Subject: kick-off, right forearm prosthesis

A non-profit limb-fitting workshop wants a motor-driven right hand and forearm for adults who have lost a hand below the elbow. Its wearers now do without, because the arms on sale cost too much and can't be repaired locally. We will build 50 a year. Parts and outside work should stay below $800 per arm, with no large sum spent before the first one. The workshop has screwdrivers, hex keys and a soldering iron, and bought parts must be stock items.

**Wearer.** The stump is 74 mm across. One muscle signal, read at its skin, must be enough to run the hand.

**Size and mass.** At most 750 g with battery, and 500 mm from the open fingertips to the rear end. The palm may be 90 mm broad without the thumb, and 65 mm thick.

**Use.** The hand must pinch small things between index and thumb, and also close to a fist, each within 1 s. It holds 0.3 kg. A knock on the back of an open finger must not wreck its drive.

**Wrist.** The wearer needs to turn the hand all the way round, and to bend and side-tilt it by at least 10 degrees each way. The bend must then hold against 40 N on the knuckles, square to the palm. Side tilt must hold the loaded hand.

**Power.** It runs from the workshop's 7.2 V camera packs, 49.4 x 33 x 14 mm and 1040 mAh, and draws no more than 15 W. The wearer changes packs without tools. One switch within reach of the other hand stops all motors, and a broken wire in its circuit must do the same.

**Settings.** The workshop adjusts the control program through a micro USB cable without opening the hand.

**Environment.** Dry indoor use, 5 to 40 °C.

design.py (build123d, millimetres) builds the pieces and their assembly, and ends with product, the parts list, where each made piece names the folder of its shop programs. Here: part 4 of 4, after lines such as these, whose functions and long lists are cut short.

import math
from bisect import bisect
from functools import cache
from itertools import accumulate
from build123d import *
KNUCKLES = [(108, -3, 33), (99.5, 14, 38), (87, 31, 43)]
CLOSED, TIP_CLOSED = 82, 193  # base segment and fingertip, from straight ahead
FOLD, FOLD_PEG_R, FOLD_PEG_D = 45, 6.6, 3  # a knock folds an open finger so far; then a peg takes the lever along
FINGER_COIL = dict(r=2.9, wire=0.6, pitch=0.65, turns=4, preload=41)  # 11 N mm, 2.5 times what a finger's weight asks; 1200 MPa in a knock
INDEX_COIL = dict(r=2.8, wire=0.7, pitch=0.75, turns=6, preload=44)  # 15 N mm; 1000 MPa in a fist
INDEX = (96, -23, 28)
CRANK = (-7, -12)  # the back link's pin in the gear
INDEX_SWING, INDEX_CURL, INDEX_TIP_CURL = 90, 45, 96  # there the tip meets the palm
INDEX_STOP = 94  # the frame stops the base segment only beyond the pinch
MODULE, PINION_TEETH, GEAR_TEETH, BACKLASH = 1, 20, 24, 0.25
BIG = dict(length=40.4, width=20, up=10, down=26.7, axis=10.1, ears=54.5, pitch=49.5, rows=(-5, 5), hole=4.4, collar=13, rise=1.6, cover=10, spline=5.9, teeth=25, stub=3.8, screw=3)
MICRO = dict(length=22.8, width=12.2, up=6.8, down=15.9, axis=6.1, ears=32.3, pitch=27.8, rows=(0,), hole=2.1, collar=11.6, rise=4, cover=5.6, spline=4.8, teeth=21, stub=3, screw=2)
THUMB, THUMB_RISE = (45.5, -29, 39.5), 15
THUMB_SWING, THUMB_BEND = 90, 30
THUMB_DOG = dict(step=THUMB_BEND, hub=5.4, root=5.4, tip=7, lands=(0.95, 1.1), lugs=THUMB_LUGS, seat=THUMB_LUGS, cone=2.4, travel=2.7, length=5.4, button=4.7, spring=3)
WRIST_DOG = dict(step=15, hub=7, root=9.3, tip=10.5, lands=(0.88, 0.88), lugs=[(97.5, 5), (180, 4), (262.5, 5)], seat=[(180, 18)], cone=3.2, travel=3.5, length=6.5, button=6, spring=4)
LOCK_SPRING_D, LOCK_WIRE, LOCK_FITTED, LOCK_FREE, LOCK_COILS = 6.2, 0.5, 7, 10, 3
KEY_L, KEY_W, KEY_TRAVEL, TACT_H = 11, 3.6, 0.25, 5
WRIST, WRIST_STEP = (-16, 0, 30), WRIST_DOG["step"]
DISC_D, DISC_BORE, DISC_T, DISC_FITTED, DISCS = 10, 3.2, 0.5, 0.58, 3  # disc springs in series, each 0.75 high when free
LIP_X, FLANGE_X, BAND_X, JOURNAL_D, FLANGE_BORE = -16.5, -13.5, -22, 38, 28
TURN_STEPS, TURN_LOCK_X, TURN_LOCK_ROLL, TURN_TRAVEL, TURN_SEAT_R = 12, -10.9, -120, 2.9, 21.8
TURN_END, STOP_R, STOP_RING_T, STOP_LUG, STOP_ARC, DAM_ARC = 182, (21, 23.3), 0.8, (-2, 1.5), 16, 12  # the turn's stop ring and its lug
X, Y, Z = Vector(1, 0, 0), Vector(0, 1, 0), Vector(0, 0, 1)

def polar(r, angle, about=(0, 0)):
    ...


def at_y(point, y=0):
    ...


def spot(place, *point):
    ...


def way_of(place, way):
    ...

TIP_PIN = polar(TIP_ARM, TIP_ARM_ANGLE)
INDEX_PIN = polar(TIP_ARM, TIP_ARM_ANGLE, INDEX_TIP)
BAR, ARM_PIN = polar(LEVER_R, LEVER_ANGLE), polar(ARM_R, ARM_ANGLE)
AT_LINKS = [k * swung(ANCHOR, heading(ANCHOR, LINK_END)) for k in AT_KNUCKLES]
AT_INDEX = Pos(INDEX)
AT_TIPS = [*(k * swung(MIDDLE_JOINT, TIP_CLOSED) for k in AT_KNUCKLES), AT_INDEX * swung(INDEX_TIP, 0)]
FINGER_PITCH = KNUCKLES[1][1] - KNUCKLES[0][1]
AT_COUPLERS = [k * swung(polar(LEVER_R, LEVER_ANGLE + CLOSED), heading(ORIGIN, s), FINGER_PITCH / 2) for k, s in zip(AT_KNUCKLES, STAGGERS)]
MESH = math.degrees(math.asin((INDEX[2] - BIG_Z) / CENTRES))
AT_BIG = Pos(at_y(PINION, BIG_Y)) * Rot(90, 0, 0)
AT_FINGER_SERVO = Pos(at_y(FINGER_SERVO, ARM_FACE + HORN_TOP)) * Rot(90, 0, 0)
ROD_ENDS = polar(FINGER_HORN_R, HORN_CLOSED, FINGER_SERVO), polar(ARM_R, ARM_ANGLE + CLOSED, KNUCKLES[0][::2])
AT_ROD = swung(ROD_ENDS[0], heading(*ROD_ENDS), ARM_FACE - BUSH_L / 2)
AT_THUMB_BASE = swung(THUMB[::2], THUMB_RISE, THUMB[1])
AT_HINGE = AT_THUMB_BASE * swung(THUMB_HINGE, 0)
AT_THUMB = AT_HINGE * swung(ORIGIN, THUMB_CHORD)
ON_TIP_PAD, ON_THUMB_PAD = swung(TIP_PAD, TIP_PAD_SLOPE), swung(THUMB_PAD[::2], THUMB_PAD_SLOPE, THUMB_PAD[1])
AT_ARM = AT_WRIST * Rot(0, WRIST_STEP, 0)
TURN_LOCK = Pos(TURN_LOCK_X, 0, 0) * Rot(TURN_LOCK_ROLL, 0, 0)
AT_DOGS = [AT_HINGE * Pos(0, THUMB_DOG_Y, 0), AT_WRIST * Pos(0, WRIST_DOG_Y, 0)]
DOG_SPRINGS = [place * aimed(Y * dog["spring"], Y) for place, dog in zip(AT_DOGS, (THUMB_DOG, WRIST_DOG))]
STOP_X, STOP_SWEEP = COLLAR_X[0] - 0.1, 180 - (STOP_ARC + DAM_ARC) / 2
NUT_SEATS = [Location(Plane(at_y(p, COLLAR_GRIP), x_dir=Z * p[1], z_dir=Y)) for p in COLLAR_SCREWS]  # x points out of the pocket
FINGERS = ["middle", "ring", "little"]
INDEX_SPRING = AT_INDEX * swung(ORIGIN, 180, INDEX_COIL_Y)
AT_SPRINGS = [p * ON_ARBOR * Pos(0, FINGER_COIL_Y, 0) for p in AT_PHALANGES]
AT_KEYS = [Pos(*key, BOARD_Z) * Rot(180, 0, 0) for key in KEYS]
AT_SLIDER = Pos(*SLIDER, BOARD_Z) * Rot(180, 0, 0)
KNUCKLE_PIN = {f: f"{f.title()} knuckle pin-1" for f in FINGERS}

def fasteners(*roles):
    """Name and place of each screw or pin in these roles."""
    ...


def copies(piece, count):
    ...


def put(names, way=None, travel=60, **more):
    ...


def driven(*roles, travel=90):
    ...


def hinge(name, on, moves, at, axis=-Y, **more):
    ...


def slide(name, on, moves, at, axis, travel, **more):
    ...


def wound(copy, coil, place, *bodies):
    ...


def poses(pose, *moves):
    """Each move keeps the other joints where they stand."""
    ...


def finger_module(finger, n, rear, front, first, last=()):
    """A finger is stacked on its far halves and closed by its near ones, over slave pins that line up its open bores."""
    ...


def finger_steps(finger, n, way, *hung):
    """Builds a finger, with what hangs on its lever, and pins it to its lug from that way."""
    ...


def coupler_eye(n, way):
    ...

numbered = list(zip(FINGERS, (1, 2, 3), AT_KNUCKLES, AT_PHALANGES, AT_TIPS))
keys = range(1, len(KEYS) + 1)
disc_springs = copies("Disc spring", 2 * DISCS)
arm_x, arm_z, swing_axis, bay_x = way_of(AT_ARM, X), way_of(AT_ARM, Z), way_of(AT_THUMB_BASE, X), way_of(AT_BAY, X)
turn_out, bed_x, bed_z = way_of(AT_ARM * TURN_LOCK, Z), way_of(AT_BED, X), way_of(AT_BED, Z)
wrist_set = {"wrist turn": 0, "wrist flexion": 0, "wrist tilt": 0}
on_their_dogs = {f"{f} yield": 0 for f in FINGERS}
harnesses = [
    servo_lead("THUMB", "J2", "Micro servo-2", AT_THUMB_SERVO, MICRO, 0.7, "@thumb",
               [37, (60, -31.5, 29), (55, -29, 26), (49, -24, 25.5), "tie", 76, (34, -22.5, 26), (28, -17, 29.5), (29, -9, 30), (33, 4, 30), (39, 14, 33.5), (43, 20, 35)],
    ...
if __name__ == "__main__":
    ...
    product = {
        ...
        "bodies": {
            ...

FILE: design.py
            "palm": ["Palm frame-1", "Wrist neck-1", "Knuckle bracket-1", "Back cover-1", "Warning label-1", "Palm cover-1", "Hand board-1", "Controller-1", "Hand jack-1", "Power switch-1",
                     "Index servo-1", "Micro servo-1", "Micro servo output-2", "Thumb horn-1", "Horn screw-2", "Thumb pivot-1", *copies("Key switch", 4),
                     *copies("Ear washer", 3), *(c for piece in ("Friction washer", "Tilt screw", "Tilt insert", "Pin socket", "Bearing outer ring") for c in copies(piece, 2)),
                     *disc_springs, *KNUCKLE_PIN.values(),
                     *fasteners("neck", "bracket", "dowels", "hand board", "palm cover", "back cover", "index servo", "finger servo", "thumb horn",
                                *(f"{f} anchor" for f in FINGERS))],
            **{f"key {n}": [f"Key cap-{n}", f"Key plunger-{n}"] for n in keys},
            "slider": ["Power slider-1"],
            "pinion": ["Pinion-1", "Index horn-1", "Index servo output-1", "Pinion screw-1"],
            "index gear": ["Index gear-1", "Index shaft-1", "Index spring-1", *copies("Bearing inner ring", 2)],
            "index phalanx": ["Index phalanx-1", "Index phalanx cap-1", *fasteners("index phalanx", "index front pin")],
            "index link": ["Index link-1", "Index link cap-1", *fasteners("index link", "index joint", "crank")],
            **{f"{f} tip": [f"Fingertip-{n}", f"Tip cover-{n}", f"Pad-{n}", *fasteners(f"{f} tip")] for n, f in enumerate([*FINGERS, "index"], 1)},
            "finger horn": ["Finger horn-1", "Micro servo output-1", "Horn screw-1", "Rod bush-1", "Rod screw-1"],
            "pull rod": ["Pull rod-1"],
            "ring coupler": ["Ring coupler-1"],
            "little coupler": ["Little coupler-1"],
            "middle lever": ["Knuckle lever-1", "Drive arm-1", "Arm screw-1", "Rod bush-2", "Rod screw-2", "Coupler bush-1", "Coupler screw-1"],
            "ring lever": ["Knuckle lever-2", "Coupler bush-2", "Coupler screw-2", "Coupler bush-3", "Coupler screw-3"],
            "little lever": ["Knuckle lever-3", "Coupler bush-4", "Coupler screw-4"],
            **{f"{f} phalanx": [f"Phalanx-{n}", f"Phalanx cap-{n}", f"Finger spring-{n}", *fasteners(f"{f} phalanx", f"{f} joint")] for f, n, *_ in numbered},
            **{f"{f} link": [f"Finger link-{n}", f"Finger link cap-{n}", *fasteners(f"{f} link", f"{f} front pin")] for f, n, *_ in numbered},
            "thumb base": ["Thumb base-1", "Micro servo-2", "Thumb pivot-2", "Lock spring-1", *fasteners("thumb servo")],
            "thumb button": ["Thumb button-1"],
            "thumb": ["Thumb-1", "Thumb cheek-1", "Thumb cover-1", "Pad-5", *fasteners("thumb", "thumb cheek")]},
        "joins": [
            *([pin, "Palm frame-1", "press"] for f in FINGERS for pin in (*fasteners(f"{f} anchor"), KNUCKLE_PIN[f])),
            *([pin, "Palm frame-1", "press"] for pin in fasteners("dowels")),
            *([part, "Wrist neck-1", "press"] for part in copies("Tilt insert", 2)),
            ["Index shaft-1", "Index gear-1", "press"],
            ["Thumb pivot-1", "Knuckle bracket-1", "press"], ["Thumb pivot-2", "Thumb base-1", "press"],
            ["Bearing outer ring-1", "Palm frame-1", "press"], ["Bearing outer ring-2", "Knuckle bracket-1", "press"],
            *([part, "Battery cradle-1", "press"] for part in copies("Battery contact", 2)),
            *([f"Pad-{n}", f"Fingertip-{n}", "glue"] for n in range(1, 5)), ["Pad-5", "Thumb-1", "glue"],
            *([part, "Hand board-1", "solder"] for part in (*copies("Key switch", 4), *copies("Pin socket", 2), "Power switch-1", "Hand jack-1")),
            ["Sensor jack-1", "Power board-1", "solder"], ["Battery-1", "Forearm shell-1", "snap"],
            ["Warning label-1", "Back cover-1", "glue"], ["Sensor foam-1", "Sensor case-1", "glue"], ["Sensor board-1", "Sensor case-1", "glue"],
            # Controller and plug are only plugged in, and contact springs hold them
            *(["Controller-1", part, "press"] for part in copies("Pin socket", 2)), ["Sensor plug-1", "Sensor jack-1", "press"],
            ["Socket pad-1", "Socket-1", "glue"], ["Sensor band-1", "Socket pad-1", "sew"]],
        "joints": [
            slide("turn lock", "collar", "turn button", spot(AT_ARM * TURN_LOCK, 0, 0, 20), -turn_out, TURN_TRAVEL),
            hinge("wrist turn", "forearm", "collar", spot(AT_ARM, LIP_X, 0, 0), arm_x, range=[-TURN_END, TURN_END], after={"turn lock": TURN_TRAVEL}, holds_by=["Turn bolt-1", "Wrist flange-1"]),
            hinge("turn stop", "forearm", "turn stop", spot(AT_ARM, STOP_X - STOP_RING_T / 2, 0, 0), arm_x, range=[-STOP_SWEEP, STOP_SWEEP]),
            slide("flexion lock", "gimbal", "flexion button", AT_DOGS[1].position, Y, WRIST_DOG["travel"]),
            # The turn and the thumb's hinge lock every 30 degrees, flexion every 15.
            hinge("wrist flexion", "collar", "gimbal", WRIST, Y, range=[0, 2 * WRIST_STEP], after={"flexion lock": WRIST_DOG["travel"]}, holds_by=["Lock button-1", "Collar cap-1"]),
            hinge("wrist tilt", "gimbal", "palm", WRIST, Z, range=[-WRIST_STEP, WRIST_STEP], holds_by=["Friction washer-1", "Gimbal ring-1"]),
            *(slide(f"key {n}", "palm", f"key {n}", spot(AT_KEYS[n - 1], 0, 0, TACT_H), Z, KEY_TRAVEL) for n in keys),
            slide("power", "palm", "slider", spot(AT_SLIDER, 0, 0, 3), -X, 2),
            # Beyond INDEX_STOP the frame holds the base segment back, so that the index yields by itself
            hinge("index", "palm", "index gear", INDEX, range=[0, INDEX_SWING + INDEX_CURL]),
            hinge("index servo", "palm", "pinion", spot(AT_BIG, 0, 0, BIG["up"])),
            hinge("index yield", "index gear", "index phalanx", INDEX, range=[-INDEX_CURL, 0], after=wrist_set | {"index": INDEX_CURL}),
            hinge("index middle joint", "index phalanx", "index tip", spot(AT_INDEX, at_y(INDEX_PIN))),
            hinge("index crank pin", "index gear", "index link", spot(AT_INDEX, at_y(CRANK))),
            hinge("fingers", "palm", "middle lever", KNUCKLES[0], range=[-CLOSED, 0], after=wrist_set | on_their_dogs),
            hinge("finger servo", "palm", "finger horn", spot(AT_FINGER_SERVO, 0, 0, MICRO["up"] + 2)),
            hinge("rod pin", "finger horn", "pull rod", AT_ROD.position),
            *(hinge(f"{f} knuckle", "palm", f"{f} lever", k.position) for f, n, k, *_ in numbered[1:]),
            *(hinge(f"{f} coupler pin", f"{before} lever", f"{f} coupler", place.position) for before, f, place in zip(FINGERS, FINGERS[1:], AT_COUPLERS)),
            *(hinge(f"{f} yield", f"{f} lever", f"{f} phalanx", k.position, range=[0, FOLD], after=wrist_set | {"fingers": -CLOSED} | {f"{other} yield": 0 for other in FINGERS if other != f})
              for f, n, k, *_ in numbered),
            *(hinge(f"{f} middle joint", f"{f} phalanx", f"{f} tip", tip.position) for f, *_, tip in numbered),
            *(hinge(f"{f} anchor", "palm", f"{f} link", link.position) for f, link in zip(FINGERS, AT_LINKS)),
            hinge("thumb swing", "palm", "thumb base", THUMB, swing_axis, range=[0, THUMB_SWING]),
            slide("thumb lock", "thumb base", "thumb button", AT_DOGS[0].position, Y, THUMB_DOG["travel"]),
            hinge("thumb hinge", "thumb base", "thumb", AT_HINGE.position, Y, range=[0, THUMB_BEND], after={"thumb lock": THUMB_DOG["travel"]}, holds_by=["Thumb button-1", "Thumb cheek-1"])],
        "loops": [
            {"between": ["index link", "index tip"], "at": AT_TIPS[3].position, "axis": Y},
            {"between": ["pull rod", "middle lever"], "at": at_y(ROD_ENDS[1], AT_ROD.position.Y), "axis": Y},
            *({"between": [f"{f} coupler", f"{f} lever"], "at": spot(p, at_y(BAR, -FINGER_PITCH / 2)), "axis": Y} for f, n, k, p, tip in numbered[1:]),
            *({"between": [f"{f} link", f"{f} tip"], "at": spot(tip, at_y(TIP_PIN)), "axis": Y} for f, *_, tip in numbered)],
        "couples": [{"follows": "index servo", "drive": "index", "ratio": -GEAR_TEETH / PINION_TEETH, "between": ["Pinion-1", "Index gear-1"]}],
        "followers": [{"joint": "turn stop", "between": ["Turn stop-1", "Collar-1"], "pushed": True}],

        "stops": [
            *({"joint": "wrist turn", "at": end, "between": ["Turn stop-1", "Wrist flange-1"]} for end in (-TURN_END, TURN_END)),
            *({"joint": "turn stop", "at": end, "between": ["Turn stop-1", "Wrist flange-1"]} for end in (-STOP_SWEEP, STOP_SWEEP)),
            {"joint": "fingers", "at": -CLOSED, "between": ["Knuckle lever-1", "Palm frame-1"]},
            {"joint": "index yield", "at": 0, "between": ["Index phalanx-1", "Index gear-1"]},
            *({"joint": f"{f} yield", "at": end, "between": [f"Phalanx-{n}", f"Knuckle lever-{n}"]} for f, n, *_ in numbered for end in (0, FOLD)),
            *({"joint": "wrist tilt", "at": end, "between": ["Wrist neck-1", "Gimbal ring-1"]} for end in (-WRIST_STEP, WRIST_STEP))],
        "springs": [
            *(wound(f"Finger spring-{n}", FINGER_COIL, AT_SPRINGS[n - 1], f"{f} phalanx", f"{f} lever") for f, n, *_ in numbered),
            wound("Index spring-1", INDEX_COIL, INDEX_SPRING, "index gear", "index phalanx"),
            *({"copy": f"Lock spring-{n}", "from": [a, spot(place, 0, 0, LOCK_FITTED)], "to": [b, place.position]}
              for n, place, a, b in ((1, DOG_SPRINGS[0], "thumb base", "thumb button"), (2, DOG_SPRINGS[1], "gimbal", "flexion button"))),
            {"copy": "Lock spring-3", "from": ["collar", spot(AT_ARM * TURN_LOCK, 0, 0, TURN_SEAT_R)], "to": ["turn button", spot(AT_ARM * TURN_LOCK, 0, 0, TURN_SEAT_R + LOCK_FITTED)]}],
        "drives": [  # at 5 V, less the losses of gears and rod; rated is a third of stall
            {"joint": "index", "by": ["Index servo-1", "Index servo output-1"], "rated": 0.125, "peak": 0.38, "speed": 220},
            {"joint": "fingers", "by": ["Micro servo-1", "Micro servo output-1"], "rated": 0.076, "peak": 0.23, "speed": 370},  # horn to knuckle is 1.34 to 1 at the least, 1.8 open and 3.8 closed
            {"joint": "thumb swing", "by": ["Micro servo output-2", "Micro servo-2"], "rated": 0.06, "peak": 0.18, "speed": 600}],
        "tools": [{"on": "Palm cover-1", "at": [75, -3, 60], "payload_kg": 0.3},
                  {"on": "Pad-4", "at": (AT_TIPS[3] * ON_TIP_PAD).position, "payload_kg": 0.15},
                  {"on": "Pad-5", "at": (AT_THUMB * ON_THUMB_PAD).position, "payload_kg": 0.1},
                  {"on": "Pad-1", "at": (AT_TIPS[0] * ON_TIP_PAD).position, "payload_kg": 0.05}],
        "harnesses": harnesses,
        "order": [
            put("Palm frame-1"),
            put("Wrist neck-1", -X), *driven("neck"), put("Tilt insert-1", -Z), put("Tilt insert-2", Z),
            put(["Bearing outer ring-1", "Bearing inner ring-1"], -Y),
            {"group": "index drive", "steps": [put(["Index servo-1", "Index servo output-1"]), put("Index horn-1", -Y), put("Pinion-1", -Y), put("Pinion screw-1", -Y)]},
            put("@index drive", -Z), put(copies("Ear washer", 3), -Y), *driven("index servo"),
            {"group": "finger drive", "steps": [put(["Micro servo-1", "Micro servo output-1"]), put("Finger horn-1", -Y), put("Horn screw-1", -Y)]},
            put("Pull rod-1", path=[-Z * 0.7, X * 34, Z * 30], turn={"at": (48, 0, 41), "axis": -Y, "angle": 3}), put("@finger drive", Z), *driven("finger servo"),
            {"group": "thumb tip", "steps": [put("Thumb-1"), put("Thumb cover-1", way_of(AT_THUMB, Z)), *driven("thumb"), put("Pad-5", way_of(AT_THUMB * ON_THUMB_PAD, Z), 10)]},
            {"group": "thumb", "steps": [put("Thumb base-1"), put(["Micro servo-2", "Micro servo output-2"], -swing_axis), *driven("thumb servo"),
                                         put("Thumb horn-1", -swing_axis), put("Horn screw-2", -swing_axis), put("@thumb tip", Y), put("Thumb pivot-2", Y),
                                         put("Lock spring-1", -Y), put("Thumb button-1", -Y), put("Thumb cheek-1", -Y), *driven("thumb cheek")]},
            put("@thumb", path=[swing_axis * 3.2, way_of(AT_THUMB_BASE, Z) * 60]), *driven("thumb horn"),
            {"group": "bracket", "steps": [put("Knuckle bracket-1"), put(["Bearing outer ring-2", "Bearing inner ring-2"], Y)]},
            *driven("dowels"), put("@bracket", -Y), *driven("bracket"), put("Thumb pivot-1", swing_axis),
            {"group": "board", "steps": [put("Hand board-1"), put([*copies("Pin socket", 2), "Hand jack-1"], Z), put("Controller-1", Z), put(["Power switch-1", "Power slider-1"], -Z),
                                         *(put([f"Key switch-{n}", f"Key plunger-{n}"], -Z) for n in keys), put(copies("Key cap", 4), -Z)]},
            put("@board", -Z), *driven("hand board"),
            put("Palm cover-1", path=[Z * 18, Y * 100]), *driven("palm cover"),
            *finger_steps("ring", 2, Y, put("Ring coupler-1", -Y), *coupler_eye(2, -Y)),
            *finger_steps("little", 3, Y, put("Little coupler-1", -Y), *coupler_eye(4, -Y)), *coupler_eye(3, Y),
            *finger_steps("middle", 1, -Y, put("Drive arm-1", -Y), put("Arm screw-1", -Y)), *coupler_eye(1, Y),
            *(put(f"Rod {part}-{n}", path=path) for n, path in ((1, [-Y * 10.5, -X * 2, -Y * 40]), (2, [-Y * 6, X * 40])) for part in ("bush", "screw")),
            *finger_module("index", 4, ("Index link-1", "Index link cap-1"), ("Index phalanx-1", "Index phalanx cap-1"),
                           [*driven("crank"), put("Index spring-1", -Y), put("Index gear-1", -Y)]),
            put("@index", at_y(polar(1, MESH))), put("Index shaft-1", -Y),
            put("Gimbal ring-1", -Z), put("Gimbal cap-1", Z), *driven("gimbal"),
            *(put(part, way) for n, way, stack in ((1, -Z, disc_springs[:DISCS]), (2, Z, disc_springs[DISCS:])) for part in (f"Friction washer-{n}", *stack, f"Tilt screw-{n}")),
            put("Lock spring-2", -Y), put("Lock button-1", -Y),
            {"group": "flange", "steps": [put("Wrist flange-1"), put("Turn stop-1", arm_x)]},
            {"group": "collar", "steps": [put("Collar-1"), put("@flange", -Y), put("Turn bolt-1", path=[-turn_out * 17, arm_x * 40]),
                                          put("Lock spring-3", turn_out), put("Turn button-1", turn_out), *driven("turn button")]},
            put("@collar", Y), put("Collar cap-1", -Y), *(put(f"Collar nut-{n}", way_of(AT_ARM * seat, X)) for n, seat in enumerate(NUT_SEATS, 1)),
            put(copies("Collar screw", 2), -Y),
            {"group": "cradle", "steps": [put("Battery cradle-1"), put(copies("Battery contact", 2), -bay_x)]},
            {"group": "converter", "steps": [put("Power board-1"), put("Sensor jack-1", arm_z)]},
            {"group": "forearm", "steps": [put("Forearm shell-1"), put("@cradle", -Y), *driven("cradle"), put("@converter", path=[arm_z * 1.6, arm_x * 60]), *driven("power board")]},
            put("@forearm", -arm_x), *driven("forearm"),
            put("Socket-1", -arm_x), put("Forearm liner-1", arm_z), *driven("socket", "liner"),
            put("Back cover-1", -Z), *driven("back cover"), put("Warning label-1", -Z, 10),
            put(["Front strap-1", "Rear strap-1"], bed_z), *driven("straps", travel=30),
            put("Socket pad-1", path=[bed_z * 5, -bed_x * 110]), put("Sensor band-1", in_place="wound"),
            {"group": "sensor", "steps": [put("Sensor case-1"), put("Sensor board-1", bed_z), put("Sensor foam-1", -bed_z)]},
            put("@sensor", path=[-bed_z * 25, -bed_x * 90]), put("Sensor lid-1", bed_z), *driven("sensor"), put("Sensor plug-1", Y),
            put("Battery-1", -Y)],
        "show": poses(
            wrist_set | on_their_dogs | {"index": 0, "index yield": 0},
            (1.2, {"fingers": -CLOSED, "thumb swing": THUMB_SWING}),  # open hand
            (0.7, {"thumb swing": 0}),
            (0.9, {"index": INDEX_SWING - 1}),  # pinch
            (0.7, {"fingers": 0}),
            (0.2, {"turn lock": TURN_TRAVEL, "flexion lock": WRIST_DOG["travel"]}),
            (0.8, {"wrist turn": 60, "wrist flexion": WRIST_STEP, "wrist tilt": 10}),
            (0.8, wrist_set),
            (0.4, {"turn lock": 0, "flexion lock": 0, "thumb swing": THUMB_SWING / 2}),  # the index can only curl past a thumb that is swung out
            (0.7, {"index": INDEX_SWING + INDEX_CURL, "index yield": INDEX_STOP - INDEX_SWING - INDEX_CURL}),  # fist
            (0.8, {"index": 0, "index yield": 0}),
            (0.4, {"thumb swing": 0})),
        "spec": {"grams": 750, "volts": 7.2, "watts": 15},
        "stands": False,
        "mounted": ["Socket-1"],  # strapped to the wearer's stump
    }
